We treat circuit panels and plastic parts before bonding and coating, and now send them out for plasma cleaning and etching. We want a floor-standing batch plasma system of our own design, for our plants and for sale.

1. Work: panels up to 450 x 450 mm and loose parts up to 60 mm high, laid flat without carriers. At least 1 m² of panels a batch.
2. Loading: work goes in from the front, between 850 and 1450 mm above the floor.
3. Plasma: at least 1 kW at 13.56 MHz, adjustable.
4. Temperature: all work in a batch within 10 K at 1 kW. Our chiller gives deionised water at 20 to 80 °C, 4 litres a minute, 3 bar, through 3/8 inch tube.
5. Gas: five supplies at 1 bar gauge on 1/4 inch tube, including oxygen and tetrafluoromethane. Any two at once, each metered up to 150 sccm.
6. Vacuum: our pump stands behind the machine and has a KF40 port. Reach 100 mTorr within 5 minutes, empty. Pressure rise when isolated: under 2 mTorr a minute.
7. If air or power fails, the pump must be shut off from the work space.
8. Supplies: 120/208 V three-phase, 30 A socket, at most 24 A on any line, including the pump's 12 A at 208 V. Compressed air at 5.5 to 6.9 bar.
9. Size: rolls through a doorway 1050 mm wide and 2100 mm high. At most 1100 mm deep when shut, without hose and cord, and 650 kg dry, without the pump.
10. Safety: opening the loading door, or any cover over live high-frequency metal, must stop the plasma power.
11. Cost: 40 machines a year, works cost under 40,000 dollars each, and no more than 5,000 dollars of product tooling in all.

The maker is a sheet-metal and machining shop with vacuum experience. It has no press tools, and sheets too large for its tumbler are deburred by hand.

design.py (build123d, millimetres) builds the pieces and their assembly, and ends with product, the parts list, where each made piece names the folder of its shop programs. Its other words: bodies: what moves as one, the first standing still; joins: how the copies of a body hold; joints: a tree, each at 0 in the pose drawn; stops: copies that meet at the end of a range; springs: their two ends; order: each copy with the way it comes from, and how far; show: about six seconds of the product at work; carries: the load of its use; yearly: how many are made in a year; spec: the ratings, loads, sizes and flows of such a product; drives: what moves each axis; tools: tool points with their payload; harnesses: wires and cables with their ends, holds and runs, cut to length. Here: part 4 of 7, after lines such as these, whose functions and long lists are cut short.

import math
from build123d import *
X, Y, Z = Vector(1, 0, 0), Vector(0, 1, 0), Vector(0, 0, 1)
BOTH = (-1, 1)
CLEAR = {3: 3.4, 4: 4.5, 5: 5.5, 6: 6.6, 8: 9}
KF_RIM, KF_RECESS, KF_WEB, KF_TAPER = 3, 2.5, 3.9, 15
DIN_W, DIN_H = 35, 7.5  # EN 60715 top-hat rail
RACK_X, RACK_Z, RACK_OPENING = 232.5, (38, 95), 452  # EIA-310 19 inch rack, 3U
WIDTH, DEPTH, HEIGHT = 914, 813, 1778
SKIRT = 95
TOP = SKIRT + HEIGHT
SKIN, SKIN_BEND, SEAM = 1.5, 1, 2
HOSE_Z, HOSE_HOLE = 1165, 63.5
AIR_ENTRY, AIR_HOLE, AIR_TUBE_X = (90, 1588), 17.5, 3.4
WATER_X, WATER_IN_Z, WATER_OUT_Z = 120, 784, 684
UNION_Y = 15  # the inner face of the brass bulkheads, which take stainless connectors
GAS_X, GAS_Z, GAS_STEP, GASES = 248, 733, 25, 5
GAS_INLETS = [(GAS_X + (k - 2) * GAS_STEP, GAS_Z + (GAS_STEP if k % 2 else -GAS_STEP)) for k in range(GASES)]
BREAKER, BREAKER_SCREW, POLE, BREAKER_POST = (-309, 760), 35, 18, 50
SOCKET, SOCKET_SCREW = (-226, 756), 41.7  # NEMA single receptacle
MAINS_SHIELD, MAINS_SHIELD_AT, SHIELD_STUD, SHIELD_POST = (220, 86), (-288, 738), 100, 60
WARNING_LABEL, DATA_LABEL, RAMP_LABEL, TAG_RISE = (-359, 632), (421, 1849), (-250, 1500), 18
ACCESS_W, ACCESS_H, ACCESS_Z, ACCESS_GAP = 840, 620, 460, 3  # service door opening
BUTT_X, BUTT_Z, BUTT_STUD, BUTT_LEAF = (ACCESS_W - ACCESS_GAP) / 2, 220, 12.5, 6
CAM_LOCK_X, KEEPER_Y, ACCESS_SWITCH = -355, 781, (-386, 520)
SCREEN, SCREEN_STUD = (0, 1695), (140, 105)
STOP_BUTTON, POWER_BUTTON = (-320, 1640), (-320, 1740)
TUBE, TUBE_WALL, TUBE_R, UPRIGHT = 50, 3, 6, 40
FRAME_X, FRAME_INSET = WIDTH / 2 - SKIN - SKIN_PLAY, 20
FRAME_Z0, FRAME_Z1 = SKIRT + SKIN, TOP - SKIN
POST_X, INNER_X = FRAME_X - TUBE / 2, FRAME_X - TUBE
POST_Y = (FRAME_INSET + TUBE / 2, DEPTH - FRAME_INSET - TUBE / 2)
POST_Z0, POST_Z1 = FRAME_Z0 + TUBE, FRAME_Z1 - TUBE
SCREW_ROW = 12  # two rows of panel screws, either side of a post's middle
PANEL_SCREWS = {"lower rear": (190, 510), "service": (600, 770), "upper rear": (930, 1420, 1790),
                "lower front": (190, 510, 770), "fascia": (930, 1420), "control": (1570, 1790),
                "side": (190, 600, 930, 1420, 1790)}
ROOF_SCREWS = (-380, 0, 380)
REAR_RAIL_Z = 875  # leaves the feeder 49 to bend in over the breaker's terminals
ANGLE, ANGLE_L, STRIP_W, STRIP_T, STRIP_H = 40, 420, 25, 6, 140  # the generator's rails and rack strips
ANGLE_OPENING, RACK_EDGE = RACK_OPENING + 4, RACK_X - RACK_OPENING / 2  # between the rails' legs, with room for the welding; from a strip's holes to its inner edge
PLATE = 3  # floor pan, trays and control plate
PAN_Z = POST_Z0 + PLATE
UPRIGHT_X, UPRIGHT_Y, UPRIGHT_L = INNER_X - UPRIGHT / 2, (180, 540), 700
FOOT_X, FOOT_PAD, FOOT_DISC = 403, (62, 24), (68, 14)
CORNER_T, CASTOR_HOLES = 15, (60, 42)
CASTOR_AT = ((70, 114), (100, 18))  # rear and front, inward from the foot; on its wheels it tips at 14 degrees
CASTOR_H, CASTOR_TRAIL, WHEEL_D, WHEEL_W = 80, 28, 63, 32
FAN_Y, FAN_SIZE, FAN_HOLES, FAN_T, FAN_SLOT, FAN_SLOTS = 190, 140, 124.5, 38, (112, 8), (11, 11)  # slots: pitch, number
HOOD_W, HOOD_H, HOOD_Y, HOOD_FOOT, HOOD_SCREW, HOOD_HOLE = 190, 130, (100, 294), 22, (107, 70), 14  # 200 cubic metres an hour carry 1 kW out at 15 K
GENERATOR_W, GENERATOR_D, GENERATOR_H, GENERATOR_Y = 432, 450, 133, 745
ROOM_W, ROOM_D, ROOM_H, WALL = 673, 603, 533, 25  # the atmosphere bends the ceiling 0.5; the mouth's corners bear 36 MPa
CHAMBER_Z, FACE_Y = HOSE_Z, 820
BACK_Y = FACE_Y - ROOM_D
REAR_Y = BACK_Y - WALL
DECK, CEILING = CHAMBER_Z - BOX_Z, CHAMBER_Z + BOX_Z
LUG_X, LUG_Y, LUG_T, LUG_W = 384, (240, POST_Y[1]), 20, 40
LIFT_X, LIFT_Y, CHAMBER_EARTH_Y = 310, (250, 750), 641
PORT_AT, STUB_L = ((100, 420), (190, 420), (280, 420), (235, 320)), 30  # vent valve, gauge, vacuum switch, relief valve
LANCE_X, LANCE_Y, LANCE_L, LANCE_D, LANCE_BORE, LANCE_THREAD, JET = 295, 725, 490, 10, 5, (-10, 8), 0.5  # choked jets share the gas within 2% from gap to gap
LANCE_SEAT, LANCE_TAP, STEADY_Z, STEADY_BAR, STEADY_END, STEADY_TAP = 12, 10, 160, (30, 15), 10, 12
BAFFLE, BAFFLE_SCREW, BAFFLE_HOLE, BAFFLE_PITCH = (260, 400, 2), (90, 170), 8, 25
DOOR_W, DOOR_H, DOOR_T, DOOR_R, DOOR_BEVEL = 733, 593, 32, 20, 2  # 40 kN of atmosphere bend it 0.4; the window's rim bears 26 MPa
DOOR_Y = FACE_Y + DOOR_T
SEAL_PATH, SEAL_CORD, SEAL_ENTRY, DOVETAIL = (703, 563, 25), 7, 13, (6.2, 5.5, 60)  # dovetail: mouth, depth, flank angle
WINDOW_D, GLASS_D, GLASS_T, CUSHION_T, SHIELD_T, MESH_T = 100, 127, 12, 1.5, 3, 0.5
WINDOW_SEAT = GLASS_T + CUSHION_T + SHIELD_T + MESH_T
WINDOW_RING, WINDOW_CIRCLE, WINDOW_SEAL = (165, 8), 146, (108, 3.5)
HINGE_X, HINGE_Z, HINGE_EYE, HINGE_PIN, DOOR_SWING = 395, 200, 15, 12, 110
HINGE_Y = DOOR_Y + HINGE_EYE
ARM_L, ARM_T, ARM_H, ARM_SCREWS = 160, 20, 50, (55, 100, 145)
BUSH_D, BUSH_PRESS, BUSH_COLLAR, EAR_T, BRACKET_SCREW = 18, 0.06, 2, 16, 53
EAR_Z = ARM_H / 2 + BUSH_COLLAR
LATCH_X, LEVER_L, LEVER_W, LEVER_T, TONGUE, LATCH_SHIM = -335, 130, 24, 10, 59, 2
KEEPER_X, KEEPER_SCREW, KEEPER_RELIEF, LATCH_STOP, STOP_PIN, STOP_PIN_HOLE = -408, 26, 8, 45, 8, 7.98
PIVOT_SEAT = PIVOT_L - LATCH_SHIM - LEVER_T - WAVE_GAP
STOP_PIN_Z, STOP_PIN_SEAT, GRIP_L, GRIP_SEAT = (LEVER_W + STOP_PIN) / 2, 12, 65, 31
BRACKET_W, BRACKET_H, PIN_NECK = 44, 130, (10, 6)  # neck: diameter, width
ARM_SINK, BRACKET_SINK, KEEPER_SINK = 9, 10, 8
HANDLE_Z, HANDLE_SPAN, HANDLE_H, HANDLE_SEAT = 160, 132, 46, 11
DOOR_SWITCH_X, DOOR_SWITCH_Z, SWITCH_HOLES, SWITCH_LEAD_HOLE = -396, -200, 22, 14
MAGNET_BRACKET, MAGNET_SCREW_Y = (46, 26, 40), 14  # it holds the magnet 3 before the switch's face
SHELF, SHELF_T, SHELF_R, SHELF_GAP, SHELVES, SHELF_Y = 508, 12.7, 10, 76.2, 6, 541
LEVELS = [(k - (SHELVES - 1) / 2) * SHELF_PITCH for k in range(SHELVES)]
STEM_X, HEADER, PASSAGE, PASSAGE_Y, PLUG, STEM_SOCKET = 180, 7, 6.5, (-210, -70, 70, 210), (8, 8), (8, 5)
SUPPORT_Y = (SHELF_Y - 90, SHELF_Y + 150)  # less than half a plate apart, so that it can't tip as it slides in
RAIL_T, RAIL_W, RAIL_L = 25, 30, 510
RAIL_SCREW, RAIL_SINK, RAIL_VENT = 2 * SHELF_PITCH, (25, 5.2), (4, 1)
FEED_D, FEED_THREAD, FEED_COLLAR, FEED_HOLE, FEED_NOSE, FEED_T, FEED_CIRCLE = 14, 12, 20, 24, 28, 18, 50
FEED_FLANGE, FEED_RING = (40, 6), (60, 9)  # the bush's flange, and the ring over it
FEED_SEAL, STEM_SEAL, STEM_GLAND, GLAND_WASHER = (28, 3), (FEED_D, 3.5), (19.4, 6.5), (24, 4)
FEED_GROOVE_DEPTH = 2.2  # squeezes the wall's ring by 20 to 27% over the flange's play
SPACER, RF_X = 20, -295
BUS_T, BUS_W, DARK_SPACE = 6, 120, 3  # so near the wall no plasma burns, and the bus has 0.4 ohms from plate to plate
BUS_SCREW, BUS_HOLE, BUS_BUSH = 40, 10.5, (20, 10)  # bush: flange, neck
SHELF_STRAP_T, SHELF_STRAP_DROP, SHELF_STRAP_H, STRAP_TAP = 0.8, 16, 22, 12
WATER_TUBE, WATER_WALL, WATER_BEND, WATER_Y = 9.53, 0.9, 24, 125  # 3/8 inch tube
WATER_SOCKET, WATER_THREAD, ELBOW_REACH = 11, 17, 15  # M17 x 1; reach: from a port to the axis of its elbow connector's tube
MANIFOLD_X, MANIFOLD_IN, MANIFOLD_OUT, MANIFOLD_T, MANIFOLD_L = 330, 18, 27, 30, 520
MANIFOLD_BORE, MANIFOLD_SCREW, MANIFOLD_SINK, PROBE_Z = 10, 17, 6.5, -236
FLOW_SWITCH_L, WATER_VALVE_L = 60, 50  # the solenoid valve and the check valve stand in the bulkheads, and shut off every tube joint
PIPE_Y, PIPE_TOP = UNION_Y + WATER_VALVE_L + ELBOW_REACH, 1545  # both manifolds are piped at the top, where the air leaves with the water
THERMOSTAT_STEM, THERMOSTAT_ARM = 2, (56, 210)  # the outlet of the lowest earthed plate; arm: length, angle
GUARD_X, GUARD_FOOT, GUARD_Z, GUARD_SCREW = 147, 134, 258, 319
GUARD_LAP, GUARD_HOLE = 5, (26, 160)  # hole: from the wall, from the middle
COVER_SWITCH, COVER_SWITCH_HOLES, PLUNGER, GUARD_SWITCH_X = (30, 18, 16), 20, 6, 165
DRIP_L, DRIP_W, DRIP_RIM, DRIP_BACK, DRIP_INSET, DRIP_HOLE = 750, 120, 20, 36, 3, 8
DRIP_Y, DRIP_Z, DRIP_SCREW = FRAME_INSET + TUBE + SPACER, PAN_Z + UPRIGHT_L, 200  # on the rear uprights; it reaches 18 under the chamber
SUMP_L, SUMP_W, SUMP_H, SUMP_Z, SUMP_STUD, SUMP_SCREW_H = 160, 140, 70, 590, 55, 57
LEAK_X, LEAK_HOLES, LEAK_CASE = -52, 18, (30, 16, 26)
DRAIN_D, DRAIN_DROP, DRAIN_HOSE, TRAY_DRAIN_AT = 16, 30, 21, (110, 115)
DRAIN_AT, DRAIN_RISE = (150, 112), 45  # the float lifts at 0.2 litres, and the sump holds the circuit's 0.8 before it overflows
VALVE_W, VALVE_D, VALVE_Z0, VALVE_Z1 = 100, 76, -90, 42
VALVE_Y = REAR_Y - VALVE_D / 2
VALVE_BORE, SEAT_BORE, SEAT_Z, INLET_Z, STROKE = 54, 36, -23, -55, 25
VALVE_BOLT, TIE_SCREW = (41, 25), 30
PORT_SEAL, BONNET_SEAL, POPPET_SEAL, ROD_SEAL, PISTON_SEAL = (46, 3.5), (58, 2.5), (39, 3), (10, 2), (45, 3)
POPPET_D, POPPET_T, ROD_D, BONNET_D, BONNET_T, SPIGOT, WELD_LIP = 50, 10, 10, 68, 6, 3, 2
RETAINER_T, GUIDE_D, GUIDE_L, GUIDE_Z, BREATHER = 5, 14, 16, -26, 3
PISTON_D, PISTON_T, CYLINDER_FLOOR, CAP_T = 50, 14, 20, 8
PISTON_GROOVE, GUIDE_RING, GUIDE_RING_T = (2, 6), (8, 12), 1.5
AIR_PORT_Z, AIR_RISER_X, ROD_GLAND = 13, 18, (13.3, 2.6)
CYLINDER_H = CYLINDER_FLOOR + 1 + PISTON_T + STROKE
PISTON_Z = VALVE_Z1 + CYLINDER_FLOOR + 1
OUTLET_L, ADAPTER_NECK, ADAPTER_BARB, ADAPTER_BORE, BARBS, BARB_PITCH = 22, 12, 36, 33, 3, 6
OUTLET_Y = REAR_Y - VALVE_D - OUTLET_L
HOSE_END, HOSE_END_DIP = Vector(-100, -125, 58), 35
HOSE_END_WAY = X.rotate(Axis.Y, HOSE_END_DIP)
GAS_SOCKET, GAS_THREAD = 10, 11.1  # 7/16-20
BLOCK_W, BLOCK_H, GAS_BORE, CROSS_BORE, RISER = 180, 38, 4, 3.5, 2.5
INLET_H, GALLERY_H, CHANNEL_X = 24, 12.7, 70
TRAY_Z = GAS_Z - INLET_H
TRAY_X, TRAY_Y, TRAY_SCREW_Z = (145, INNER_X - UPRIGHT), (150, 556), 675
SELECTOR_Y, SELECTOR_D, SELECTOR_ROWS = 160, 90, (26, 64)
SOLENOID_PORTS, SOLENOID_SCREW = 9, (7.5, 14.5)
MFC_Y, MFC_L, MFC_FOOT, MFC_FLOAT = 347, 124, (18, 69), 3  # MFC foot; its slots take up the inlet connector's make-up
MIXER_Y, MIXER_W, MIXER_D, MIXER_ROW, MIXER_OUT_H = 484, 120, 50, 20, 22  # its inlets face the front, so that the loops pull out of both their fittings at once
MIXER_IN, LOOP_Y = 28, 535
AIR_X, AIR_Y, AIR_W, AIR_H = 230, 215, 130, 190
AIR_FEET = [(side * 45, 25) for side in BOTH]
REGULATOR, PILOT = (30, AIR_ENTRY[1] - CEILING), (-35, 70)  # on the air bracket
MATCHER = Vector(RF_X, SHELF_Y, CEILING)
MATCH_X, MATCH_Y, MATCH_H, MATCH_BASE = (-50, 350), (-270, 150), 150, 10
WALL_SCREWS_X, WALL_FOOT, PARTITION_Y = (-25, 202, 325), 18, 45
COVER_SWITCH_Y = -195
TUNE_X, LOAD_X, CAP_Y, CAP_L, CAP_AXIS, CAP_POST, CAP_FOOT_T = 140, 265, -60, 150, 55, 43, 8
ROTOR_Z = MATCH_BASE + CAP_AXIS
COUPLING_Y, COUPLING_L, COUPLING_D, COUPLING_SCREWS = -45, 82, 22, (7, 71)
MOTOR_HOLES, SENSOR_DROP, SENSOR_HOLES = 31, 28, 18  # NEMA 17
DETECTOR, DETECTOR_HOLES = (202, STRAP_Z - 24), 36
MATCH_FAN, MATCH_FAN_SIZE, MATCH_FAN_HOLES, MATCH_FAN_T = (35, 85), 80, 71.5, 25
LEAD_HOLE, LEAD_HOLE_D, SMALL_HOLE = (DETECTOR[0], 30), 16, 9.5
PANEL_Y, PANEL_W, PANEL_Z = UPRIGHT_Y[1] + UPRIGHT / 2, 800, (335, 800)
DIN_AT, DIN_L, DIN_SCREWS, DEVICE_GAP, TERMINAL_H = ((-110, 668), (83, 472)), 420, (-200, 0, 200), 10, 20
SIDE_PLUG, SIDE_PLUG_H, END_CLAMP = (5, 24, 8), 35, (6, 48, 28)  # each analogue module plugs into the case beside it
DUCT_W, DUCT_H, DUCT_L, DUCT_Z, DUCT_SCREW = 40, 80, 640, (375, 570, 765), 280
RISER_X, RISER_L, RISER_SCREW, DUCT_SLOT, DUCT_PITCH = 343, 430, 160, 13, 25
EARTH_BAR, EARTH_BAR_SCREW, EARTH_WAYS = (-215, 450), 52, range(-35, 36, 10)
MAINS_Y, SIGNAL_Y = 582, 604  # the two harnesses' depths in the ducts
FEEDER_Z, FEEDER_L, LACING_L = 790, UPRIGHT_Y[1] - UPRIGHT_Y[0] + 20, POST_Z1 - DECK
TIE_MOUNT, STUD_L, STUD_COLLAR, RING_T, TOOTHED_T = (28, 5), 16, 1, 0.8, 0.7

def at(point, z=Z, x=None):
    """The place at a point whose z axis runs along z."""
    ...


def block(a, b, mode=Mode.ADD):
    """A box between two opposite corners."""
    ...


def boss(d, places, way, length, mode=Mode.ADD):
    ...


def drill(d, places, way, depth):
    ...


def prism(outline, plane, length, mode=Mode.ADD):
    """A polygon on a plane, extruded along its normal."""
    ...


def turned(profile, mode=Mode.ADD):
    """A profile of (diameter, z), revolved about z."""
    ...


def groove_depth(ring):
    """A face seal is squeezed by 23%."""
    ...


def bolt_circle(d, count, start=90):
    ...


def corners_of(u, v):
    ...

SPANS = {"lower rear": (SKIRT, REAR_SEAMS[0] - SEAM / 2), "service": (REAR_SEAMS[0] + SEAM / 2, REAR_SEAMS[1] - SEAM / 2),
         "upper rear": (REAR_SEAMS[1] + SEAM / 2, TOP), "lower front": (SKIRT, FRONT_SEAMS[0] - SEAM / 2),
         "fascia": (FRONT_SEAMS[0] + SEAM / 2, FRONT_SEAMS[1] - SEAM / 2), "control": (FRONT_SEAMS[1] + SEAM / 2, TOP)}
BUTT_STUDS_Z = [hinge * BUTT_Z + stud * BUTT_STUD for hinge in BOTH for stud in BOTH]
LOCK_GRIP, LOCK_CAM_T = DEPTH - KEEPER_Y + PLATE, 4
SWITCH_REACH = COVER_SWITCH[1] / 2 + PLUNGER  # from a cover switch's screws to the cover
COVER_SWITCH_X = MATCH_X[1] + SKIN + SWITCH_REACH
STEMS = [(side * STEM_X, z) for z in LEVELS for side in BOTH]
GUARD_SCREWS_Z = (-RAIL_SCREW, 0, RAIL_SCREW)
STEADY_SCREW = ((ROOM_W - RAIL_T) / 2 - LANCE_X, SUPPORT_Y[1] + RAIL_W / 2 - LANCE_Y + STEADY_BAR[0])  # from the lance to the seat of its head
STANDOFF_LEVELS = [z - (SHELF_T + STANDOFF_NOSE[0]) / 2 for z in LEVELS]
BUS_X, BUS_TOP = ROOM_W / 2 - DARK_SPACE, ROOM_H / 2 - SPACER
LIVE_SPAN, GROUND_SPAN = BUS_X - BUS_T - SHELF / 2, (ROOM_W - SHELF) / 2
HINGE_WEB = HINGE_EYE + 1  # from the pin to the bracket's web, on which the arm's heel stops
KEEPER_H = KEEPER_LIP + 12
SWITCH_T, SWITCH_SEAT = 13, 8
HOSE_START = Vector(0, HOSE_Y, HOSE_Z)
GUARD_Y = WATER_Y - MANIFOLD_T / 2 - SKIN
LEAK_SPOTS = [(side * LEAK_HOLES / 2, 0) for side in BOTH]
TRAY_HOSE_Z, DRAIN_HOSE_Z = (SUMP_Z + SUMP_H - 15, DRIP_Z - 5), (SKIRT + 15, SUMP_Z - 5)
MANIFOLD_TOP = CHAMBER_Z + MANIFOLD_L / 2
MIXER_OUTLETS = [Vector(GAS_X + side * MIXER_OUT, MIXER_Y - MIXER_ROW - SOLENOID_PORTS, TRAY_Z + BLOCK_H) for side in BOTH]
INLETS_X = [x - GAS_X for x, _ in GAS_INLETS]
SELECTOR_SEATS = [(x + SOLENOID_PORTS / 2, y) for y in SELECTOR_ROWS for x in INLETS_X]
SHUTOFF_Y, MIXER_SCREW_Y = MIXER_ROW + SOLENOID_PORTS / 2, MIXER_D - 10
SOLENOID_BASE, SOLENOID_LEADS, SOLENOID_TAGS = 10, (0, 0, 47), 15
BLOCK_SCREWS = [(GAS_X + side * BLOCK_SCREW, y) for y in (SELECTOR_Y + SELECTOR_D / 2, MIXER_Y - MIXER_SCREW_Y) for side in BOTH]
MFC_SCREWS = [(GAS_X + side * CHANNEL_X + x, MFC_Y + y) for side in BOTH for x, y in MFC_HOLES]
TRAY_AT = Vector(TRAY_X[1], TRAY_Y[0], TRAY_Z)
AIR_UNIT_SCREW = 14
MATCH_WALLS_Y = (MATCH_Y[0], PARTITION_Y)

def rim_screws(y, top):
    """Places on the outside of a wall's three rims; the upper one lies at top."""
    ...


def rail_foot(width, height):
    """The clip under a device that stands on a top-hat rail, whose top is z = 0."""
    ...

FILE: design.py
def make_duct_lid(length):
    half = DUCT_W / 2
    side = [(half, 0), (half, -3), (half - 0.6, -3), (half, -5.5), (half + 1.2, -5.5), (half + 1.2, 1.5)]
    with BuildPart() as lid:
        prism([*side, *[(-y, z) for y, z in reversed(side)]], Plane.YZ.offset(-length / 2), length)
    return lid.part


def numbered(letter, count):
    return [f"{letter}{k + 1}" for k in range(count)]


# width, height, depth over the rail; pitch and marks of the lower and of the upper terminals
DEVICES = {"Entry terminal": (10, 48, 42, (10, ["1"]), (10, ["2"])),
           "Mains terminal": (72, 80, 50, (POLE, "L1 L2 L3 N".split()), (9, "L1a L1b L2a L2b L3a L3b Na Nb".split())),
           "Fuse holder": (36, 80, 60, (POLE, ["2", "4"]), (POLE, ["1", "3"])),
           "Supply fuse": (18, 80, 60, (9, ["2", "4"]), (9, ["1", "3"])),
           "Contactor": (45, 78, 86, (9, "21 22 2 4 6".split()), (9, "A1 A2 1 3 5".split())),
           "Power supply": (105, 90, 90, (7.5, ["L", "N", "PE"]), (7.5, "P1 P2 M1 M2".split())),
           "Safety relay": (45, 90, 100, (5, "S11 S12 S21 S22 S33 S34 X1 X2".split()), (5, "A1 A2 13 14 23 24".split())),
           "Door relay": (32, 90, 100, (5, "S11 S12 S21 S22 S33 S34".split()), (5, "A1 A2 13 14 23 24".split())),
           "Signal terminal": (70, 66, 50, (5, "P7 P8 M7 M8".split()), (5, numbered("P", 6) + numbered("M", 6))),
           "Controller": (130, 90, 75, (5, ["P1", "M1", *numbered("I", 14)]), (5, [*numbered("Q", 16), "P2", "M2"])),
           "Analogue module": (45, 90, 75, (5, "T1 T2 O2 I3 V2 G2 I2 C2".split()), (5, "P M NC V1 G1 O1 I1 C1".split()))}
CONTROLLER_PORT = (-53, -33, SIGNAL_Y - PANEL_Y - PLATE - DIN_H)
ON_SIDE_BUS = ("Controller", "Analogue module")


def terminal_row(name, side):
    """The mouths of a device's lower (-1) or upper (1) terminals, by their marks."""
    _, height, _, *rows = DEVICES[name]
    pitch, marks = rows[side > 0]
    return {mark: Vector((k - (len(marks) - 1) / 2) * pitch, side * height / 2, TERMINAL_H) for k, mark in enumerate(marks)}


def make_rail_device(name):
    """A case with a row of screw terminals in each shoulder."""
    width, height, deep, *rows = DEVICES[name]
    shoulder = 0.7 * deep
    with BuildPart() as device:
        block((-width / 2, -height / 2, 0), (width / 2, height / 2, shoulder))
        block((-width / 2, 14 - height / 2, shoulder), (width / 2, height / 2 - 14, deep))
        rail_foot(width, height)
        for side, (pitch, _) in zip(BOTH, rows):
            mouths, d = terminal_row(name, side).values(), min(0.7 * pitch, 7)
            drill(d, mouths, Y * -side, 10)
            drill(d, [(x, y - 7 * side, shoulder) for x, y, _ in mouths], -Z, 4)
        if name == "Controller":
            block(Vector(CONTROLLER_PORT) - (9, 12, 9), Vector(CONTROLLER_PORT) + (9, 0, 9), Mode.SUBTRACT)
            block(Vector(CONTROLLER_PORT) - (6, 0, 4), Vector(CONTROLLER_PORT) + (6, 14, 4), Mode.SUBTRACT)  # RJ45
        if name in ON_SIDE_BUS:
            with Locations(((SIDE_PLUG[0] - width) / 2, 0, SIDE_PLUG_H)):  # the data bus's socket
                Box(*(size + 0.4 for size in SIDE_PLUG), mode=Mode.SUBTRACT)
        if name == "Analogue module":
            with Locations(((SIDE_PLUG[0] + width) / 2, 0, SIDE_PLUG_H)):  # and its plug
                Box(*SIDE_PLUG)
    return device.part


def make_end_clamp():
    """A pair of them keeps the controller and its modules plugged together."""
    width, height, deep = END_CLAMP
    with BuildPart() as clamp:
        block((-width / 2, -height / 2, 0), (width / 2, height / 2, deep))
        chamfer(clamp.edges().filter_by(Axis.X).group_by(Axis.Z)[-1], 6)
        rail_foot(width, height)
    return clamp.part


def make_earth_bar():
    with BuildPart() as bar:
        block((-60, -6, 0), (60, 6, 10))
        drill(CLEAR[5], [(side * EARTH_BAR_SCREW, 0, 0) for side in BOTH], Z, 10)
        drill(5, [(x, -6, 5) for x in EARTH_WAYS], Y, 12)
        boss(6, [(x, 0, 10) for x in EARTH_WAYS], Z, 4)
    return bar.part


SCREEN_POWER, SCREEN_PORT = (0, -84, -32), (-60, -82, -32)


def make_touch_screen():
    with BuildPart() as screen:
        with BuildSketch():
            RectangleRounded(300, 230, 8)
        extrude(amount=7)
        chamfer(screen.edges().group_by(Axis.Z)[-1], 2)
        block((-123, -92, 5), (123, 92, 7), Mode.SUBTRACT)
        block((-129, -100, -45), (129, 100, 0))
        block((-90, -100, -45), (30, -80, -15), Mode.SUBTRACT)
        for x, y, z in (SCREEN_POWER, SCREEN_PORT):
            block((x - 8, y, z - 7), (x + 8, 0, z + 7))
        boss(4, [(x, y, 0) for x, y in corners_of(*SCREEN_STUD)], -Z, 10)
    return screen.part


def make_button_body(collar):
    """22 mm operator with its contact block."""
    with BuildPart() as body:
        turned([(0, -48), (20, -48), (20, -16), (22, -16), (22, 0), (collar, 0), (collar, 2), (29, 3), (29, 10), (16.1, 10), (16.1, -8), (0, -8)])
    return body.part


def make_button_head(d, high, travel):
    with BuildPart() as head:
        turned([(0, -2), (16, -2), (16, 10 + travel), (d, 10 + travel), (d, 8 + travel + high), (0.7 * d, 10 + travel + high), (0, 10 + travel + high)])
    return head.part


# ---- Where the copies stand

def rear(point, y=0):
    """On a face that looks to the rear, at (x, z)."""
    return at((point[0], y, point[1]), -Y)


def front(point, y=DEPTH):
    return at((point[0], y, point[1]), Y)


def on(places, z, spots=((0, 0),)):
    """The places at height z over each of places, one for each spot."""
    return [place * Pos(x, y, z) for place in places for x, y in spots]


def beneath(places, z, spots=((0, 0),)):
    return [place * Rot(X=180) for place in on(places, -z, spots)]


HALF_TURN = {1: 0, -1: 180}
WASHER = {4: 0.5, 5: 2, 6: 1.5, 10: 2}
CORNERS = [(side, end) for end in (0, 1) for side in BOTH]
BASE_Z, MID_Z, TOP_Z = FRAME_Z0 + TUBE / 2, DECK - TUBE / 2, FRAME_Z1 - TUBE / 2
CORNER_Z = FRAME_Z0 - CORNER_T
CORNER_PLATES = [Pos(side * FOOT_X, POST_Y[end], CORNER_Z + CORNER_T / 2) * Rot(180 * end, HALF_TURN[-side], 0) for side, end in CORNERS]
CASTORS = [Pos(side * (FOOT_X - CASTOR_AT[end][0]), POST_Y[end] + (1 - 2 * end) * CASTOR_AT[end][1], CORNER_Z) for side, end in CORNERS]
FORKS = [castor * Rot(Z=turn) for castor, turn in zip(CASTORS, (0, 180, 0, 0))]
LUGS = [Pos(side * LUG_X, y, DECK) * Rot(Z=HALF_TURN[side]) for y in LUG_Y for side in BOTH]
CHAMBER = Pos(0, 0, CHAMBER_Z)
PORTS = [Pos(x, y, CEILING + STUB_L) for x, y in PORT_AT]
PORT_CLAMPS = [port * Rot(Z=90) for port in on(PORTS, KF_WEB / 2)]
FEEDS = [*[CHAMBER * rear(stem, REAR_Y) for stem in STEMS], Pos(MATCHER)]
SHELF_RAILS = [Pos(side * ROOM_W / 2, y, CHAMBER_Z) * Rot(Z=HALF_TURN[side]) for y in SUPPORT_Y for side in BOTH]
BUS = CHAMBER * Pos(-BUS_X, SHELF_Y, 0)
BUS_BOLTS = [BUS * at((BUS_T, y, z), X) for y, z in corners_of(BUS_SCREW, RAIL_SCREW)]
SHELF_STRAPS = [CHAMBER * Pos(side * SHELF / 2, SHELF_Y, z - SHELF_STRAP_DROP) * Rot(Z=HALF_TURN[side]) for k, side in enumerate(BOTH) for z in LEVELS[k::2]]
THERMOSTAT_AT = [FEEDS[THERMOSTAT_STEM] * Pos(Z=FEED_T) * Rot(Z=THERMOSTAT_ARM[1])]
BACK_WALL = [CHAMBER * front((0, 0), BACK_Y)]
LANCES = [Pos(side * LANCE_X, LANCE_Y, DECK + WALL) * Rot(Z=HALF_TURN[-side]) for side in BOTH]
STEADIES = [Pos(side * LANCE_X, LANCE_Y, CHAMBER_Z + STEADY_Z) * Rot(Y=HALF_TURN[side]) for side in BOTH]
HINGES = [Pos(HINGE_X, HINGE_Y, CHAMBER_Z + side * HINGE_Z) for side in BOTH]
WINDOW = [CHAMBER * front((0, 0), DOOR_Y)]
LATCH = [CHAMBER * front((LATCH_X, 0), DOOR_Y)]
HANDLE = [CHAMBER * front((LATCH_X, HANDLE_Z), DOOR_Y)]
SWITCH_SPOTS = [(0, side * SWITCH_HOLES / 2) for side in BOTH]
SWITCHES = [CHAMBER * front((DOOR_SWITCH_X, DOOR_SWITCH_Z), FACE_Y), front(ACCESS_SWITCH, KEEPER_Y)]
MAGNETS = [CHAMBER * rear((DOOR_SWITCH_X, DOOR_SWITCH_Z), DOOR_Y - PLATE), rear(ACCESS_SWITCH, DEPTH - SKIN)]
VALVE = [Pos(0, VALVE_Y, HOSE_Z)]
OUTLET = [rear((0, HOSE_Z), OUTLET_Y)]
HOSE_ENDS = [at((0, OUTLET_Y - KF_WEB, HOSE_Z), Y), at(HOSE_END, HOSE_END_WAY, -Y)]
MANIFOLDS = [Pos(side * MANIFOLD_X, WATER_Y, CHAMBER_Z) * Rot(Y=HALF_TURN[side]) for side in BOTH]
MANIFOLD_BOLTS = [manifold * rear((MANIFOLD_SCREW, side * RAIL_SCREW)) for manifold in MANIFOLDS for side in BOTH]
PROBE_PORTS = [manifold * at((MANIFOLD_OUT, 0, PROBE_Z), X) for manifold in MANIFOLDS]
ELBOWS = [at((side * STEM_X, WATER_Y, CHAMBER_Z + side * z), Y, X * side) for side in BOTH for z in LEVELS]
DRIP_TRAY, SUMP = Pos(0, DRIP_Y, DRIP_Z), Pos(WATER_X, SKIN, SUMP_Z)
DRIP_POSTS = [rear((side * DRIP_SCREW, REAR_RAIL_Z), DRIP_Y) for side in BOTH]
SUMP_STUDS = [SUMP * front((side * SUMP_STUD, SUMP_SCREW_H), 0) for side in BOTH]
LEAK_SWITCH_AT = [SUMP * rear((LEAK_X, SUMP_SCREW_H), SUMP_W - SKIN)]
WATER_PORTS = [rear((WATER_X, z)) for z in (WATER_OUT_Z, WATER_IN_Z)]
WATER_VALVES = [front((WATER_X, z), UNION_Y) for z in (WATER_OUT_Z, WATER_IN_Z)]
GAS_PORTS = [rear(inlet) for inlet in GAS_INLETS]
SELECTOR, MIXER = Pos(GAS_X, SELECTOR_Y, TRAY_Z), Pos(GAS_X, MIXER_Y, TRAY_Z) * Rot(Z=180)
SOLENOIDS = [*on([SELECTOR], BLOCK_H, SELECTOR_SEATS), MIXER * Pos(0, SHUTOFF_Y, BLOCK_H) * Rot(Z=90)]
LINKS = [SELECTOR * front((side * CHANNEL_X, GALLERY_H), SELECTOR_D) for side in BOTH]
LOOPS = [at((GAS_X + side * MIXER_IN, MIXER_Y, TRAY_Z + GALLERY_H), Y, X * side) for side in BOTH]
AIR_BRACKET = Pos(AIR_X, AIR_Y, CEILING)
AIR_UNITS = [AIR_BRACKET * rear(unit) for unit in (REGULATOR, PILOT)]
MATCH = Pos(MATCHER)
RIM_SCREWS = [MATCH * screw for y in MATCH_WALLS_Y for screw in rim_screws(y, MATCH_H - SKIN)]
COVER_SWITCHES = [*[CHAMBER * rear((side * GUARD_SWITCH_X, GUARD_Z + SWITCH_REACH), REAR_Y) for side in BOTH], MATCH * Pos(COVER_SWITCH_X, COVER_SWITCH_Y) * Rot(Z=-90)]
FAN = Pos(0, FAN_Y, PAN_Z)
CAPACITORS = [MATCH * Pos(x, CAP_Y, ROTOR_Z) for x in (TUNE_X, LOAD_X)]
MOTORS = [MATCH * rear((x, ROTOR_Z), PARTITION_Y + PLATE) for x in (TUNE_X, LOAD_X)]
COUPLINGS = [MATCH * front((x, ROTOR_Z), COUPLING_Y) for x in (TUNE_X, LOAD_X)]
SENSORS = on(MOTORS, PLATE, [(0, -SENSOR_DROP)])
MATCH_FAN_AT = [MATCH * front(MATCH_FAN, MATCH_Y[0] + PLATE)]
MATCH_FAN_SPOTS = corners_of(MATCH_FAN_HOLES / 2, MATCH_FAN_HOLES / 2)
BREAKER_SPOTS = [(side * BREAKER_SCREW, 0) for side in BOTH]
SHIELD_STUDS = on([front(MAINS_SHIELD_AT, SKIN)], 0, [(side * SHIELD_STUD, 0) for side in BOTH])
BUTTS = [Pos(BUTT_X, DEPTH + BUTT_LEAF, ACCESS_Z + side * BUTT_Z) for side in BOTH]
CAM_LOCK = [front((CAM_LOCK_X, ACCESS_Z))]
BUTTONS = [front(STOP_BUTTON), front(POWER_BUTTON)]
PANEL_FACE = PANEL_Y + PLATE
DUCTS = [front((0, z), PANEL_FACE) for z in DUCT_Z]
RISERS = [front((side * RISER_X, DUCT_Z[1]), PANEL_FACE) * Rot(Z=-90 * side) for side in BOTH]
RAIL_ROWS = ([("Mains terminal", 1), ("Fuse holder", 2), ("Supply fuse", 1), ("Contactor", 2), ("Power supply", 1)],
             [("Safety relay", 1), ("Signal terminal", 1), ("Controller", 1), ("Analogue module", 2), ("Door relay", 1)])
RAIL_DEVICES = [name for row in RAIL_ROWS for name, _ in row]
BAY_X, FLOOR_TIES = INNER_X - UPRIGHT, (460, 360, 260)
# The frame's main earth; then the two ends of the service panel's bond, and of the service door's
EARTH_STUDS = [("Upright-3", front((-UPRIGHT_X, 270), PANEL_Y)), ("Post-1", at((-INNER_X, POST_Y[0], 500), X)), ("Service panel-1", front((-370, 620), SKIN)),
               ("Post-4", at((INNER_X, POST_Y[1], 590), -X)), ("Service door-1", rear((350, 370), DEPTH - SKIN))]
CHAMBER_EARTH = at((RF_X, CHAMBER_EARTH_Y, DECK), -Z)
# What carries a row of tie mounts, the way they face, the way the bundle runs, and their places
TIE_ROWS = {
    "matcher": ("Matcher base-1", Z, Y, [MATCHER + (LEAD_HOLE[0], y, MATCH_BASE) for y in (-30, -110, -190)]),
    "motor": ("Matcher partition-1", Y, X, [MATCHER + (LEAD_HOLE[0], PARTITION_Y + PLATE, 105)]),
    "tails": ("Service panel-1", Y, Z, [(-330, SKIN, 665)]),
    "mains drop": ("Upright-3", X, Z, [(-BAY_X, UPRIGHT_Y[1], 220)]),
    "mains floor": ("Floor pan-1", Z, Y, [(-300, y, PAN_Z) for y in FLOOR_TIES]),
    "signal drop": ("Upright-4", -X, Z, [(BAY_X, UPRIGHT_Y[1], 220)]),
    "signal floor": ("Floor pan-1", Z, Y, [(300, y, PAN_Z) for y in FLOOR_TIES]),
    "fan": ("Floor pan-1", Z, X, [(x, FAN_Y, PAN_Z) for x in (250, 150)]),
    "under chamber": ("Chamber floor-1", -Z, Y, [(RISER_X, 680, DECK)]),
    "front rail": ("Cross rail-4", -Z, X, [(x, POST_Y[1], DECK - TUBE) for x in range(300, -301, -120)]),
    "access": ("Post-3", X, Z, [(-INNER_X, POST_Y[1], z) for z in (750, 620)]),
    "side rail": ("Side rail-3", Z, Y, [(-POST_X, y, DECK) for y in range(640, 159, -120)]),
    "rear post": ("Post-1", Y, Z, [(-POST_X, POST_Y[0] + TUBE / 2, z) for z in range(950, 1371, 140)]),
    "ceiling": ("Chamber ceiling-1", Z, X, [(300, SIGNAL_Y, CEILING)]),
    "ceiling side": ("Chamber ceiling-1", Z, Y, [(230, 670, CEILING)]),
    "gauges": ("Chamber ceiling-1", Z, X, [(200, 560, CEILING)]),
    "pilot": ("Chamber ceiling-1", Z, Y, [(135, y, CEILING) for y in (500, 370, 240)]),
    "ceiling rear": ("Chamber ceiling-1", Z, X, [(x, 234, CEILING) for x in (40, -60)]),
    "water": ("Cross rail-2", -Z, X, [(x, POST_Y[0], REAR_RAIL_Z - TUBE / 2) for x in (300, 220, 140)]),
    "sump": ("Service panel-1", Y, Z, [(WATER_X - SUMP_L / 2, SKIN, WATER_IN_Z - 20)]),
    "ceiling front": ("Chamber ceiling-1", Z, X, [(x, 740, CEILING) for x in (150, 50, -50, -150, -280)]),
    "buttons": ("Post-3", X, Z, [(-INNER_X, POST_Y[1], z) for z in (1530, 1660)]),
    "coax": ("Chamber back-1", -Y, Z, [(RF_X + DETECTOR[0], REAR_Y, z) for z in (1320, 1200, 1080)]),
    "coax rail": ("Cross rail-2", Y, Z, [(RF_X + DETECTOR[0], POST_Y[0] + TUBE / 2, REAR_RAIL_Z)])}
TIE_MOUNTS = [(row, carrier, at(place, up, along)) for row, (carrier, up, along, places) in TIE_ROWS.items() for place in places]


def rail_places(wanted):
    """Devices stand side by side from each rail's -x end, with a gap between kinds; those on the side bus are butted."""
    places = []
    for (middle, z), row in zip(DIN_AT, RAIL_ROWS):
        x = middle - DIN_L / 2
        for name, count in row:
            x, width = x + DEVICE_GAP * (name != "Analogue module"), DEVICES[name][0] + 0.3 * (name not in ON_SIDE_BUS)
            places += [front((x + (k + 0.5) * width, z), PANEL_FACE + DIN_H) for k in range(count) if name == wanted]
            x += count * width
    return places


PLACES = {
    # Frame
    "Base rail": [Pos(0, y, BASE_Z) for y in POST_Y],
    "Top rail": [Pos(0, y, TOP_Z) for y in POST_Y],
    "Post": [Pos(side * POST_X, POST_Y[end], POST_Z0) * Rot(Z=HALF_TURN[side]) for side, end in CORNERS],
    "Side rail": [Pos(side * POST_X, DEPTH / 2, z) for z in (BASE_Z, MID_Z, TOP_Z) for side in BOTH],
    "Cross rail": [Pos(0, DEPTH / 2, BASE_Z), Pos(0, POST_Y[0], REAR_RAIL_Z), *[Pos(0, y, MID_Z) for y in LUG_Y], Pos(0, DEPTH / 2, TOP_Z)],
    "Rail boss": LUGS,
    "Upright": [Pos(side * UPRIGHT_X, y, PAN_Z) for y in UPRIGHT_Y for side in BOTH],
    "Floor pan": [Pos(0, DEPTH / 2, POST_Z0)],
    "Corner plate": CORNER_PLATES[:2],
    "Front corner plate": CORNER_PLATES[2:],
    "Generator rail": [Pos(side * (ANGLE_OPENING / 2 + PLATE), GENERATOR_Y - GENERATOR_D + ANGLE_L / 2, PAN_Z) * Rot(Z=HALF_TURN[-side]) for side in BOTH],
    "Rack strip": [Pos(side * RACK_X, GENERATOR_Y - STRIP_T / 2, PAN_Z) * Rot(Z=HALF_TURN[side]) for side in BOTH],
    "Door keeper": [Pos(-INNER_X, KEEPER_Y, ACCESS_Z)],
    "Lacing bar": [Pos(INNER_X + TUBE_R + STRIP_T, SIGNAL_Y, DECK)],
    "Feeder bar": [Pos(side * BAY_X, sum(UPRIGHT_Y) / 2, FEEDER_Z) * Rot(Z=HALF_TURN[side]) for side in BOTH],
    "Earth stud": [place for _, place in EARTH_STUDS],
    "Earth washer": on([*on([place for _, place in EARTH_STUDS], STUD_COLLAR), CHAMBER_EARTH], RING_T),
    "Earth nut": on([place for _, place in EARTH_STUDS], STUD_COLLAR + RING_T + TOOTHED_T),
    "Tie mount": [place for _, _, place in TIE_MOUNTS],
    "Foot": [Pos(side * FOOT_X, POST_Y[end], FOOT_PAD[1]) for side, end in CORNERS],
    "Foot pad": [Pos(side * FOOT_X, POST_Y[end], 0) for side, end in CORNERS],
    "Foot locknut": [at((side * FOOT_X, POST_Y[end], CORNER_Z), -Z) for side, end in CORNERS],
    "Castor plate": CASTORS,
    "Castor fork": FORKS,
    "Castor wheel": [fork * at((0, CASTOR_TRAIL, WHEEL_D / 2 - CASTOR_H), X) for fork in FORKS],
    "Castor screw": beneath(CASTORS, 4, corners_of(CASTOR_HOLES[0] / 2, CASTOR_HOLES[1] / 2)),
    # Skins
    "Lower rear panel": [Pos(0, 0, SPANS["lower rear"][0])],
    "Service panel": [Pos(0, 0, SPANS["service"][0])],
    "Upper rear panel": [Pos(0, 0, SPANS["upper rear"][0])],
    "Lower front panel": [Pos(0, DEPTH, SPANS["lower front"][0])],
    "Fascia": [Pos(0, DEPTH, SPANS["fascia"][0])],
    "Control panel": [Pos(0, DEPTH, SPANS["control"][0])],
    "Side panel": [Pos(side * (FRAME_X + SKIN), DEPTH / 2, SKIRT) * Rot(Z=HALF_TURN[side]) for side in BOTH],
    "Roof": [Pos(0, DEPTH / 2, FRAME_Z1)],
    "Rear panel screw": [at((side * WIDTH / 2, POST_Y[0] - SCREW_ROW, z), X * side) for name in ("lower rear", "service", "upper rear") for side in BOTH for z in PANEL_SCREWS[name]],
    "Front panel screw": [at((side * WIDTH / 2, POST_Y[1] + SCREW_ROW, z), X * side) for name in ("lower front", "fascia", "control") for side in BOTH for z in PANEL_SCREWS[name]],
    "Side panel screw": [at((side * (FRAME_X + SKIN), y, z), X * side) for side in BOTH for y in (POST_Y[0] + SCREW_ROW, POST_Y[1] - SCREW_ROW) for z in PANEL_SCREWS["side"]],
    "Roof screw": [Pos(x, y, TOP) for x in ROOF_SCREWS for y in POST_Y],
    "Hose bushing": [rear((0, HOSE_Z))],

    "Air bushing": [rear(AIR_ENTRY)],
    "Warning label": [rear(WARNING_LABEL)],
    "Data label": [rear(DATA_LABEL)],
    "Ramp label": [rear(RAMP_LABEL)],
    "Port label": [*on([*GAS_PORTS, WATER_PORTS[0]], 0, [(0, TAG_RISE)]), *on([rear(SOCKET)], 0, [(0, TAG_RISE + 10)])],
    "Service door": [Pos(0, DEPTH, ACCESS_Z)],
    "Fixed hinge leaf": BUTTS,
    "Door hinge leaf": BUTTS,
    "Hinge leaf nut": [rear((BUTT_X - side * BUTT_STUD, ACCESS_Z + z), DEPTH - SKIN) for side in BOTH for z in BUTT_STUDS_Z],
    "Cam lock housing": CAM_LOCK,
    "Cam lock": CAM_LOCK,
    "Lock cam": beneath(CAM_LOCK, LOCK_GRIP),
    "Lock cam screw": beneath(CAM_LOCK, LOCK_GRIP + LOCK_CAM_T),
    "Ring nut": beneath([*CAM_LOCK, *BUTTONS], SKIN),
    # Chamber
    "Chamber floor": [Pos(0, BACK_Y, DECK)],
    "Chamber ceiling": [Pos(0, BACK_Y, CEILING)],
    "Chamber side": [Pos(side * ROOM_W / 2, BACK_Y, CHAMBER_Z) * Rot(Y=HALF_TURN[side]) for side in BOTH],
    "Chamber back": [Pos(0, REAR_Y, CHAMBER_Z)],
    "Chamber flange": [Pos(0, FACE_Y, CHAMBER_Z)],
    "Chamber lug": LUGS,
    "Gauge stub": PORTS,
    "Chamber bolt": on(LUGS, LUG_T + WASHER[10]),
    "Chamber washer": on(LUGS, LUG_T),
    "Earth screw": on([CHAMBER_EARTH], RING_T + TOOTHED_T),
    "Baffle": on(BACK_WALL, SPACER),
    "Spacer": [*on(BACK_WALL, 0, corners_of(*BAFFLE_SCREW)), *DRIP_POSTS],
    "Baffle screw": on(BACK_WALL, SPACER + BAFFLE[2], corners_of(*BAFFLE_SCREW)),
    "Gas lance": LANCES,
    "Lance locknut": LANCES,
    "Lance plug": on(LANCES, LANCE_L - 2),
    "Lance steady": STEADIES,
    "Steady screw": [steady * at((*STEADY_SCREW, 0), Y) for steady in STEADIES],
    "Steady set screw": [steady * at((0, LANCE_D / 2 + 6, 0), Y) for steady in STEADIES],
    # Electrode stack
    "Electrode": [Pos(0, SHELF_Y, CHAMBER_Z + z) for z in LEVELS],
    "Passage plug": [at((SHELF / 2, SHELF_Y + y, CHAMBER_Z + z), -X) for z in LEVELS for y in PASSAGE_Y],
    "Coolant stem": FEEDS[:-1],
    "RF conductor": FEEDS[-1:],
    "Feedthrough bush": FEEDS,
    "Bush seal": on(FEEDS, -FEED_GROOVE_DEPTH / 2),
    "Bush ring": FEEDS,
    "Bush screw": on(FEEDS, FEED_RING[1], bolt_circle(FEED_CIRCLE, 3)),
    "Stem seal": on(FEEDS, FEED_T - STEM_GLAND[1] + STEM_SEAL[1] / 2),
    "Stem washer": on(FEEDS[:THERMOSTAT_STEM] + FEEDS[THERMOSTAT_STEM + 1:], FEED_T),
    "Thermostat arm": THERMOSTAT_AT,
    "Stem nut": on(FEEDS, FEED_T + GLAND_WASHER[1]),
    "Shelf rail": SHELF_RAILS,
    "Shelf standoff": [rail * at((0, 0, z), -X) for rail in SHELF_RAILS for z in STANDOFF_LEVELS],
    "Shelf rail screw": [rail * at((-RAIL_T, 0, side * RAIL_SCREW), -X) for rail in SHELF_RAILS for side in BOTH],
    "Bus bar": [BUS],
    "Bus spacer": on(BUS_BOLTS, -BUS_T - DARK_SPACE),
    "Bus bush": BUS_BOLTS,
    "Bus screw": on(BUS_BOLTS, DARK_SPACE),
    "Live strap": SHELF_STRAPS[:3],
    "Ground strap": SHELF_STRAPS[3:],
    "Outer strap screw": [strap * at((span - SHELF_STRAP_T, side * BUS_SCREW, SHELF_STRAP_DROP), -X)
                          for strap, span in zip(SHELF_STRAPS, [LIVE_SPAN] * 3 + [GROUND_SPAN] * 3) for side in BOTH],
    "Shelf screw": [strap * at((SHELF_STRAP_T, side * BUS_SCREW, SHELF_STRAP_DROP), X) for strap in SHELF_STRAPS for side in BOTH],
    "Conductor screw": [BUS * at((RF_X + BUS_X, 0, BUS_TOP - BUS_T), -Z)],
    # Chamber door
    "Chamber door": [Pos(0, FACE_Y, CHAMBER_Z)],
    "Door seal": [Pos(0, FACE_Y + DOVETAIL[1] / 2, CHAMBER_Z)],
    "Window seal": on(WINDOW, -WINDOW_SEAT - groove_depth(WINDOW_SEAL) / 2),
    "Window": on(WINDOW, -WINDOW_SEAT),
    "Window cushion": on(WINDOW, GLASS_T - WINDOW_SEAT),
    "Window shield": on(WINDOW, -SHIELD_T - MESH_T),
    "Window screen": on(WINDOW, -MESH_T),
    "Window ring": WINDOW,
    "Window screw": on(WINDOW, WINDOW_RING[1], bolt_circle(WINDOW_CIRCLE, 6)),
    "Hinge bracket": HINGES,
    "Hinge arm": HINGES,
    "Hinge bush": [hinge * Rot(Y=turn) * Pos(0, 0, ARM_H / 2) for turn in (0, 180) for hinge in HINGES],
    "Hinge pin": on(HINGES, EAR_Z + EAR_T),
    "Hinge set screw": [hinge * at((PIN_NECK[0] / 2 + 8, 0, EAR_Z + EAR_T / 2), X) for hinge in HINGES],
    "Hinge bracket screw": [hinge * front((0, side * BRACKET_SCREW), -HINGE_WEB - BRACKET_SINK) for hinge in HINGES for side in BOTH],
    "Hinge arm screw": [hinge * front((-x, 0), ARM_T - HINGE_EYE - ARM_SINK) for hinge in HINGES for x in ARM_SCREWS],
    "Latch shim": LATCH,
    "Latch lever": on(LATCH, LATCH_SHIM),
    "Latch wave washer": on(LATCH, LATCH_SHIM + LEVER_T),
    "Latch pivot": on(LATCH, -PIVOT_SEAT),
    "Latch grip": on(LATCH, LATCH_SHIM + LEVER_T, [(0, -LEVER_L)]),
    "Grip screw": on(LATCH, LATCH_SHIM + LEVER_T + GRIP_SEAT, [(0, -LEVER_L)]),
    "Latch stop pin": on(LATCH, -STOP_PIN_SEAT, [(-LATCH_STOP, STOP_PIN_Z)]),
    "Latch keeper": [Pos(KEEPER_X, FACE_Y, CHAMBER_Z)],
    "Keeper screw": [CHAMBER * front((KEEPER_X, side * KEEPER_SCREW), FACE_Y + KEEPER_H - KEEPER_SINK) for side in BOTH],
    "Pull handle": HANDLE,
    "Handle screw": on(HANDLE, HANDLE_SEAT, [(0, side * HANDLE_SPAN / 2) for side in BOTH]),
    "Door switch": SWITCHES,
    "Door magnet": MAGNETS,
    "Magnet bracket": [CHAMBER * Pos(-DOOR_W / 2, DOOR_Y, DOOR_SWITCH_Z)],
    "Magnet bracket screw": [CHAMBER * at((-DOOR_W / 2 - PLATE, FACE_Y + MAGNET_SCREW_Y, DOOR_SWITCH_Z + z), -X) for _, z in SWITCH_SPOTS],
    "Switch screw": [*on(SWITCHES, SWITCH_SEAT, SWITCH_SPOTS), *beneath(MAGNETS[:1], PLATE, SWITCH_SPOTS), *beneath(MAGNETS[1:], SKIN, SWITCH_SPOTS)],
    "Magnet nut": on(MAGNETS, SWITCH_SEAT, SWITCH_SPOTS),
    # Isolation valve and pump line
    "Valve body": VALVE,
    "Outlet stub": OUTLET,
    "Valve port seal": [rear((0, HOSE_Z + INLET_Z), REAR_Y - groove_depth(PORT_SEAL) / 2)],
    "Valve bolt": on([rear((0, HOSE_Z + INLET_Z), REAR_Y)], VALVE_D - 8, corners_of(*VALVE_BOLT)),
    "Poppet": on(VALVE, SEAT_Z),
    "Poppet seal": on(VALVE, SEAT_Z + groove_depth(POPPET_SEAL) / 2),
    "Seal retainer": beneath(VALVE, -SEAT_Z - groove_depth(POPPET_SEAL)),
    "Retainer washer": beneath(VALVE, RETAINER_T - SEAT_Z - groove_depth(POPPET_SEAL)),
    "Retainer screw": beneath(VALVE, RETAINER_T + WASHER[4] - SEAT_Z - groove_depth(POPPET_SEAL)),
    "Bellows": on(VALVE, SEAT_Z + POPPET_T),
    "Bonnet": on(VALVE, VALVE_Z1),
    "Bonnet seal": on(VALVE, VALVE_Z1 - groove_depth(BONNET_SEAL) / 2),
    "Stem guide": on(VALVE, VALVE_Z1 + GUIDE_Z),
    "Valve cylinder": on(VALVE, VALVE_Z1),
    "Rod seal": on(VALVE, VALVE_Z1 + BONNET_T + ROD_GLAND[1] / 2),
    "Piston": on(VALVE, PISTON_Z),
    "Piston seal": on(VALVE, PISTON_Z + sum(PISTON_GROOVE) / 2),
    "Piston guide ring": on(VALVE, PISTON_Z + GUIDE_RING[0]),
    "Valve spring": on(VALVE, PISTON_Z + PISTON_T),
    "Spring cap": on(VALVE, VALVE_Z1 + CYLINDER_H),
    "Cylinder screw": on(VALVE, VALVE_Z1 + CYLINDER_H + CAP_T, corners_of(TIE_SCREW, TIE_SCREW)),
    "Push fitting": [VALVE[0] * at((VALVE_D / 2, 0, VALVE_Z1 + AIR_PORT_Z), X)],
    "KF40 centring ring": on(OUTLET, KF_WEB / 2),
    "KF40 seal": on(OUTLET, KF_WEB / 2),
    "KF40 clamp": on(OUTLET, KF_WEB / 2),
    "KF40 clamp jaw": on(OUTLET, KF_WEB / 2),
    "Hose adapter": HOSE_ENDS,
    "Vacuum hose": [Pos(HOSE_START)],
    "Hose clamp": on(HOSE_ENDS, -ADAPTER_NECK - 8),
    "KF16 centring ring": on(PORTS, KF_WEB / 2),
    "KF16 seal": on(PORTS, KF_WEB / 2),
    "KF16 clamp": PORT_CLAMPS,
    "KF16 clamp jaw": PORT_CLAMPS,
    "Vent valve": on(PORTS[:1], KF_WEB),
    "Pirani gauge": on(PORTS[1:2], KF_WEB),
    "Vacuum switch": on(PORTS[2:3], KF_WEB),
    "Relief valve": on(PORTS[3:], KF_WEB),
    # Coolant: the return side (-x) first, then the supply side
    "Coolant manifold": MANIFOLDS,
    "Manifold post": beneath(MANIFOLD_BOLTS, MANIFOLD_T / 2),
    "Manifold screw": on(MANIFOLD_BOLTS, MANIFOLD_T / 2 - MANIFOLD_SINK),
    "Water connector": [*[manifold * at((-MANIFOLD_IN, 0, z), -X) for manifold in MANIFOLDS for z in LEVELS],
                        Pos(-MANIFOLD_X, WATER_Y, MANIFOLD_TOP + FLOW_SWITCH_L), Pos(MANIFOLD_X, WATER_Y, MANIFOLD_TOP)],
    "Water elbow": ELBOWS,
    "Insulating tube": [elbow * at((WATER_SOCKET, 0, 0), X) for elbow in ELBOWS],
    "Flow switch": [Pos(-MANIFOLD_X, WATER_Y, MANIFOLD_TOP)],
    "Check valve": WATER_VALVES[:1],
    "Water valve": [WATER_VALVES[1] * Rot(Z=-90)],
    "Elbow connector": on(WATER_VALVES, WATER_VALVE_L),
    "Thermocouple": PROBE_PORTS[:1],
    "Manifold plug": [*[at((side * MANIFOLD_X, WATER_Y, MANIFOLD_TOP - MANIFOLD_L), -Z) for side in BOTH], PROBE_PORTS[1]],
    "Guard side": [manifold * Pos(0, REAR_Y - WATER_Y, 0) for manifold in MANIFOLDS],
    "Lead bushing": [MANIFOLDS[0] * at((MANIFOLD_OUT + SKIN, REAR_Y - WATER_Y - GUARD_HOLE[0], GUARD_HOLE[1]), X), FAN * at((HOOD_W / 2, 0, HOOD_HOLE), X)],
    "Cover switch": COVER_SWITCHES,
    "Cover switch screw": on(COVER_SWITCHES, COVER_SWITCH[2], [(side * COVER_SWITCH_HOLES / 2, 0) for side in BOTH]),
    "Stem guard": [Pos(side * GUARD_X, GUARD_Y, CHAMBER_Z) * Rot(Y=HALF_TURN[side]) for side in BOTH],
    "Guard screw": [CHAMBER * rear((side * x, z), y) for side in BOTH for x, y in ((GUARD_FOOT, REAR_Y - SKIN), (GUARD_SCREW, GUARD_Y)) for z in GUARD_SCREWS_Z],
    "Thermostat": on(THERMOSTAT_AT, GLAND_WASHER[1], [(THERMOSTAT_ARM[0], 0)]),
    "Drip tray": [DRIP_TRAY],
    "Drip tray end": [DRIP_TRAY * at((side * (DRIP_L / 2 - DRIP_INSET), DRIP_W / 2, SKIN), X * -side, Y * -side) for side in BOTH],
    "Drip tray screw": beneath(DRIP_POSTS, SKIN),
    "Drain stub": [Pos(*TRAY_DRAIN_AT, DRIP_Z + SKIN - DRAIN_DROP)],
    "Tray hose": [Pos(*TRAY_DRAIN_AT, TRAY_HOSE_Z[0])],
    "Sump": [SUMP],
    "Sump end": [SUMP * at((side * (SUMP_L / 2 - DRIP_INSET), SUMP_W / 2, SKIN), X * -side, Y * -side) for side in BOTH],
    "Sump stud": SUMP_STUDS,
    "Sump washer": on(SUMP_STUDS, SKIN),
    "Sump nut": on(SUMP_STUDS, SKIN + WASHER[5]),
    "Overflow pipe": [Pos(*DRAIN_AT, SUMP_Z - DRAIN_DROP)],
    "Drain hose": [Pos(*DRAIN_AT, DRAIN_HOSE_Z[0])],
    "Leak switch": LEAK_SWITCH_AT,
    "Leak switch screw": beneath(LEAK_SWITCH_AT, SKIN, LEAK_SPOTS),
    "Return pipe": [Pos(WATER_X, PIPE_Y, WATER_OUT_Z + WATER_SOCKET)],
    "Supply pipe": [Pos(WATER_X, PIPE_Y, WATER_IN_Z + WATER_SOCKET)],
    "Water union": WATER_PORTS,
    "Water union locknut": [port * Rot(Z=30) for port in WATER_PORTS],
    # Gas and air
    "Gas union": GAS_PORTS,
    "Gas union locknut": [port * Rot(Z=30) for port in GAS_PORTS],
    "Inlet tube": [front((x, z), UNION_Y + GAS_SOCKET) * Rot(Z=180 * (z > GAS_Z)) for x, z in GAS_INLETS],
    "Gas tray": [Pos(TRAY_AT)],
    "Tray screw": [at((TRAY_X[1] - PLATE, y, TRAY_SCREW_Z), -X) for y in UPRIGHT_Y],
    "Selector block": [SELECTOR],
    "Mixing block": [MIXER],
    "Block screw": beneath([Pos(Z=TRAY_Z)], PLATE, BLOCK_SCREWS),
    "Gallery plug": [place * at((side * wide / 2, y, z), X * side) for place, wide, side, y, z in (
        (SELECTOR, BLOCK_W, 1, SELECTOR_ROWS[0], GALLERY_H), (MIXER, MIXER_W, -1, MIXER_ROW + SOLENOID_PORTS, MIXER_OUT_H),
        (SELECTOR, BLOCK_W, -1, SELECTOR_ROWS[1], GALLERY_H), (MIXER, MIXER_W, 1, MIXER_ROW, GALLERY_H))],
    "Gas solenoid": SOLENOIDS,
    "Solenoid screw": on(SOLENOIDS, SOLENOID_BASE, [(side * SOLENOID_SCREW[0], -side * SOLENOID_SCREW[1]) for side in BOTH]),
    "Gas connector": [*[SELECTOR * rear((x, INLET_H)) for x in INLETS_X], *LINKS, *LOOPS, *[Pos(outlet) for outlet in MIXER_OUTLETS],
                      *[at((side * LANCE_X, LANCE_Y, DECK), -Z) for side in BOTH], *beneath(GAS_PORTS, UNION_Y)],
    "Link tube": on(LINKS, GAS_SOCKET),
    "Outlet loop": on(LOOPS, GAS_SOCKET),
    "Flow controller": [Pos(GAS_X + side * CHANNEL_X, MFC_Y, TRAY_Z) for side in BOTH],
    "Flow controller screw": beneath([Pos(Z=TRAY_Z)], PLATE, MFC_SCREWS),
    "Long feed pipe": [Pos(MIXER_OUTLETS[0] + Z * GAS_SOCKET)],
    "Short feed pipe": [Pos(MIXER_OUTLETS[1] + Z * GAS_SOCKET)],
    "Air bracket": [AIR_BRACKET],
    "Air bracket screw": on([AIR_BRACKET], PLATE, AIR_FEET),
    "Air regulator": AIR_UNITS[:1],
    "Pilot valve": AIR_UNITS[1:],
    "Air unit screw": beneath(AIR_UNITS, PLATE, [(side * AIR_UNIT_SCREW, 0) for side in BOTH]),
    # RF
    "Generator": [Pos(0, GENERATOR_Y, PAN_Z + PLATE)],
    "Rack screw": [front((side * RACK_X, PAN_Z + PLATE + z), GENERATOR_Y + 3) for side in BOTH for z in RACK_Z],
    "Cabinet fan": [FAN],
    "Cabinet fan screw": on([FAN], FAN_T, corners_of(FAN_HOLES / 2, FAN_HOLES / 2)),
    "Exhaust hood": on([FAN], HOOD_H),
    "Hood screw": on([FAN], SKIN, corners_of(*HOOD_SCREW)),
    "Matcher base": [MATCH],
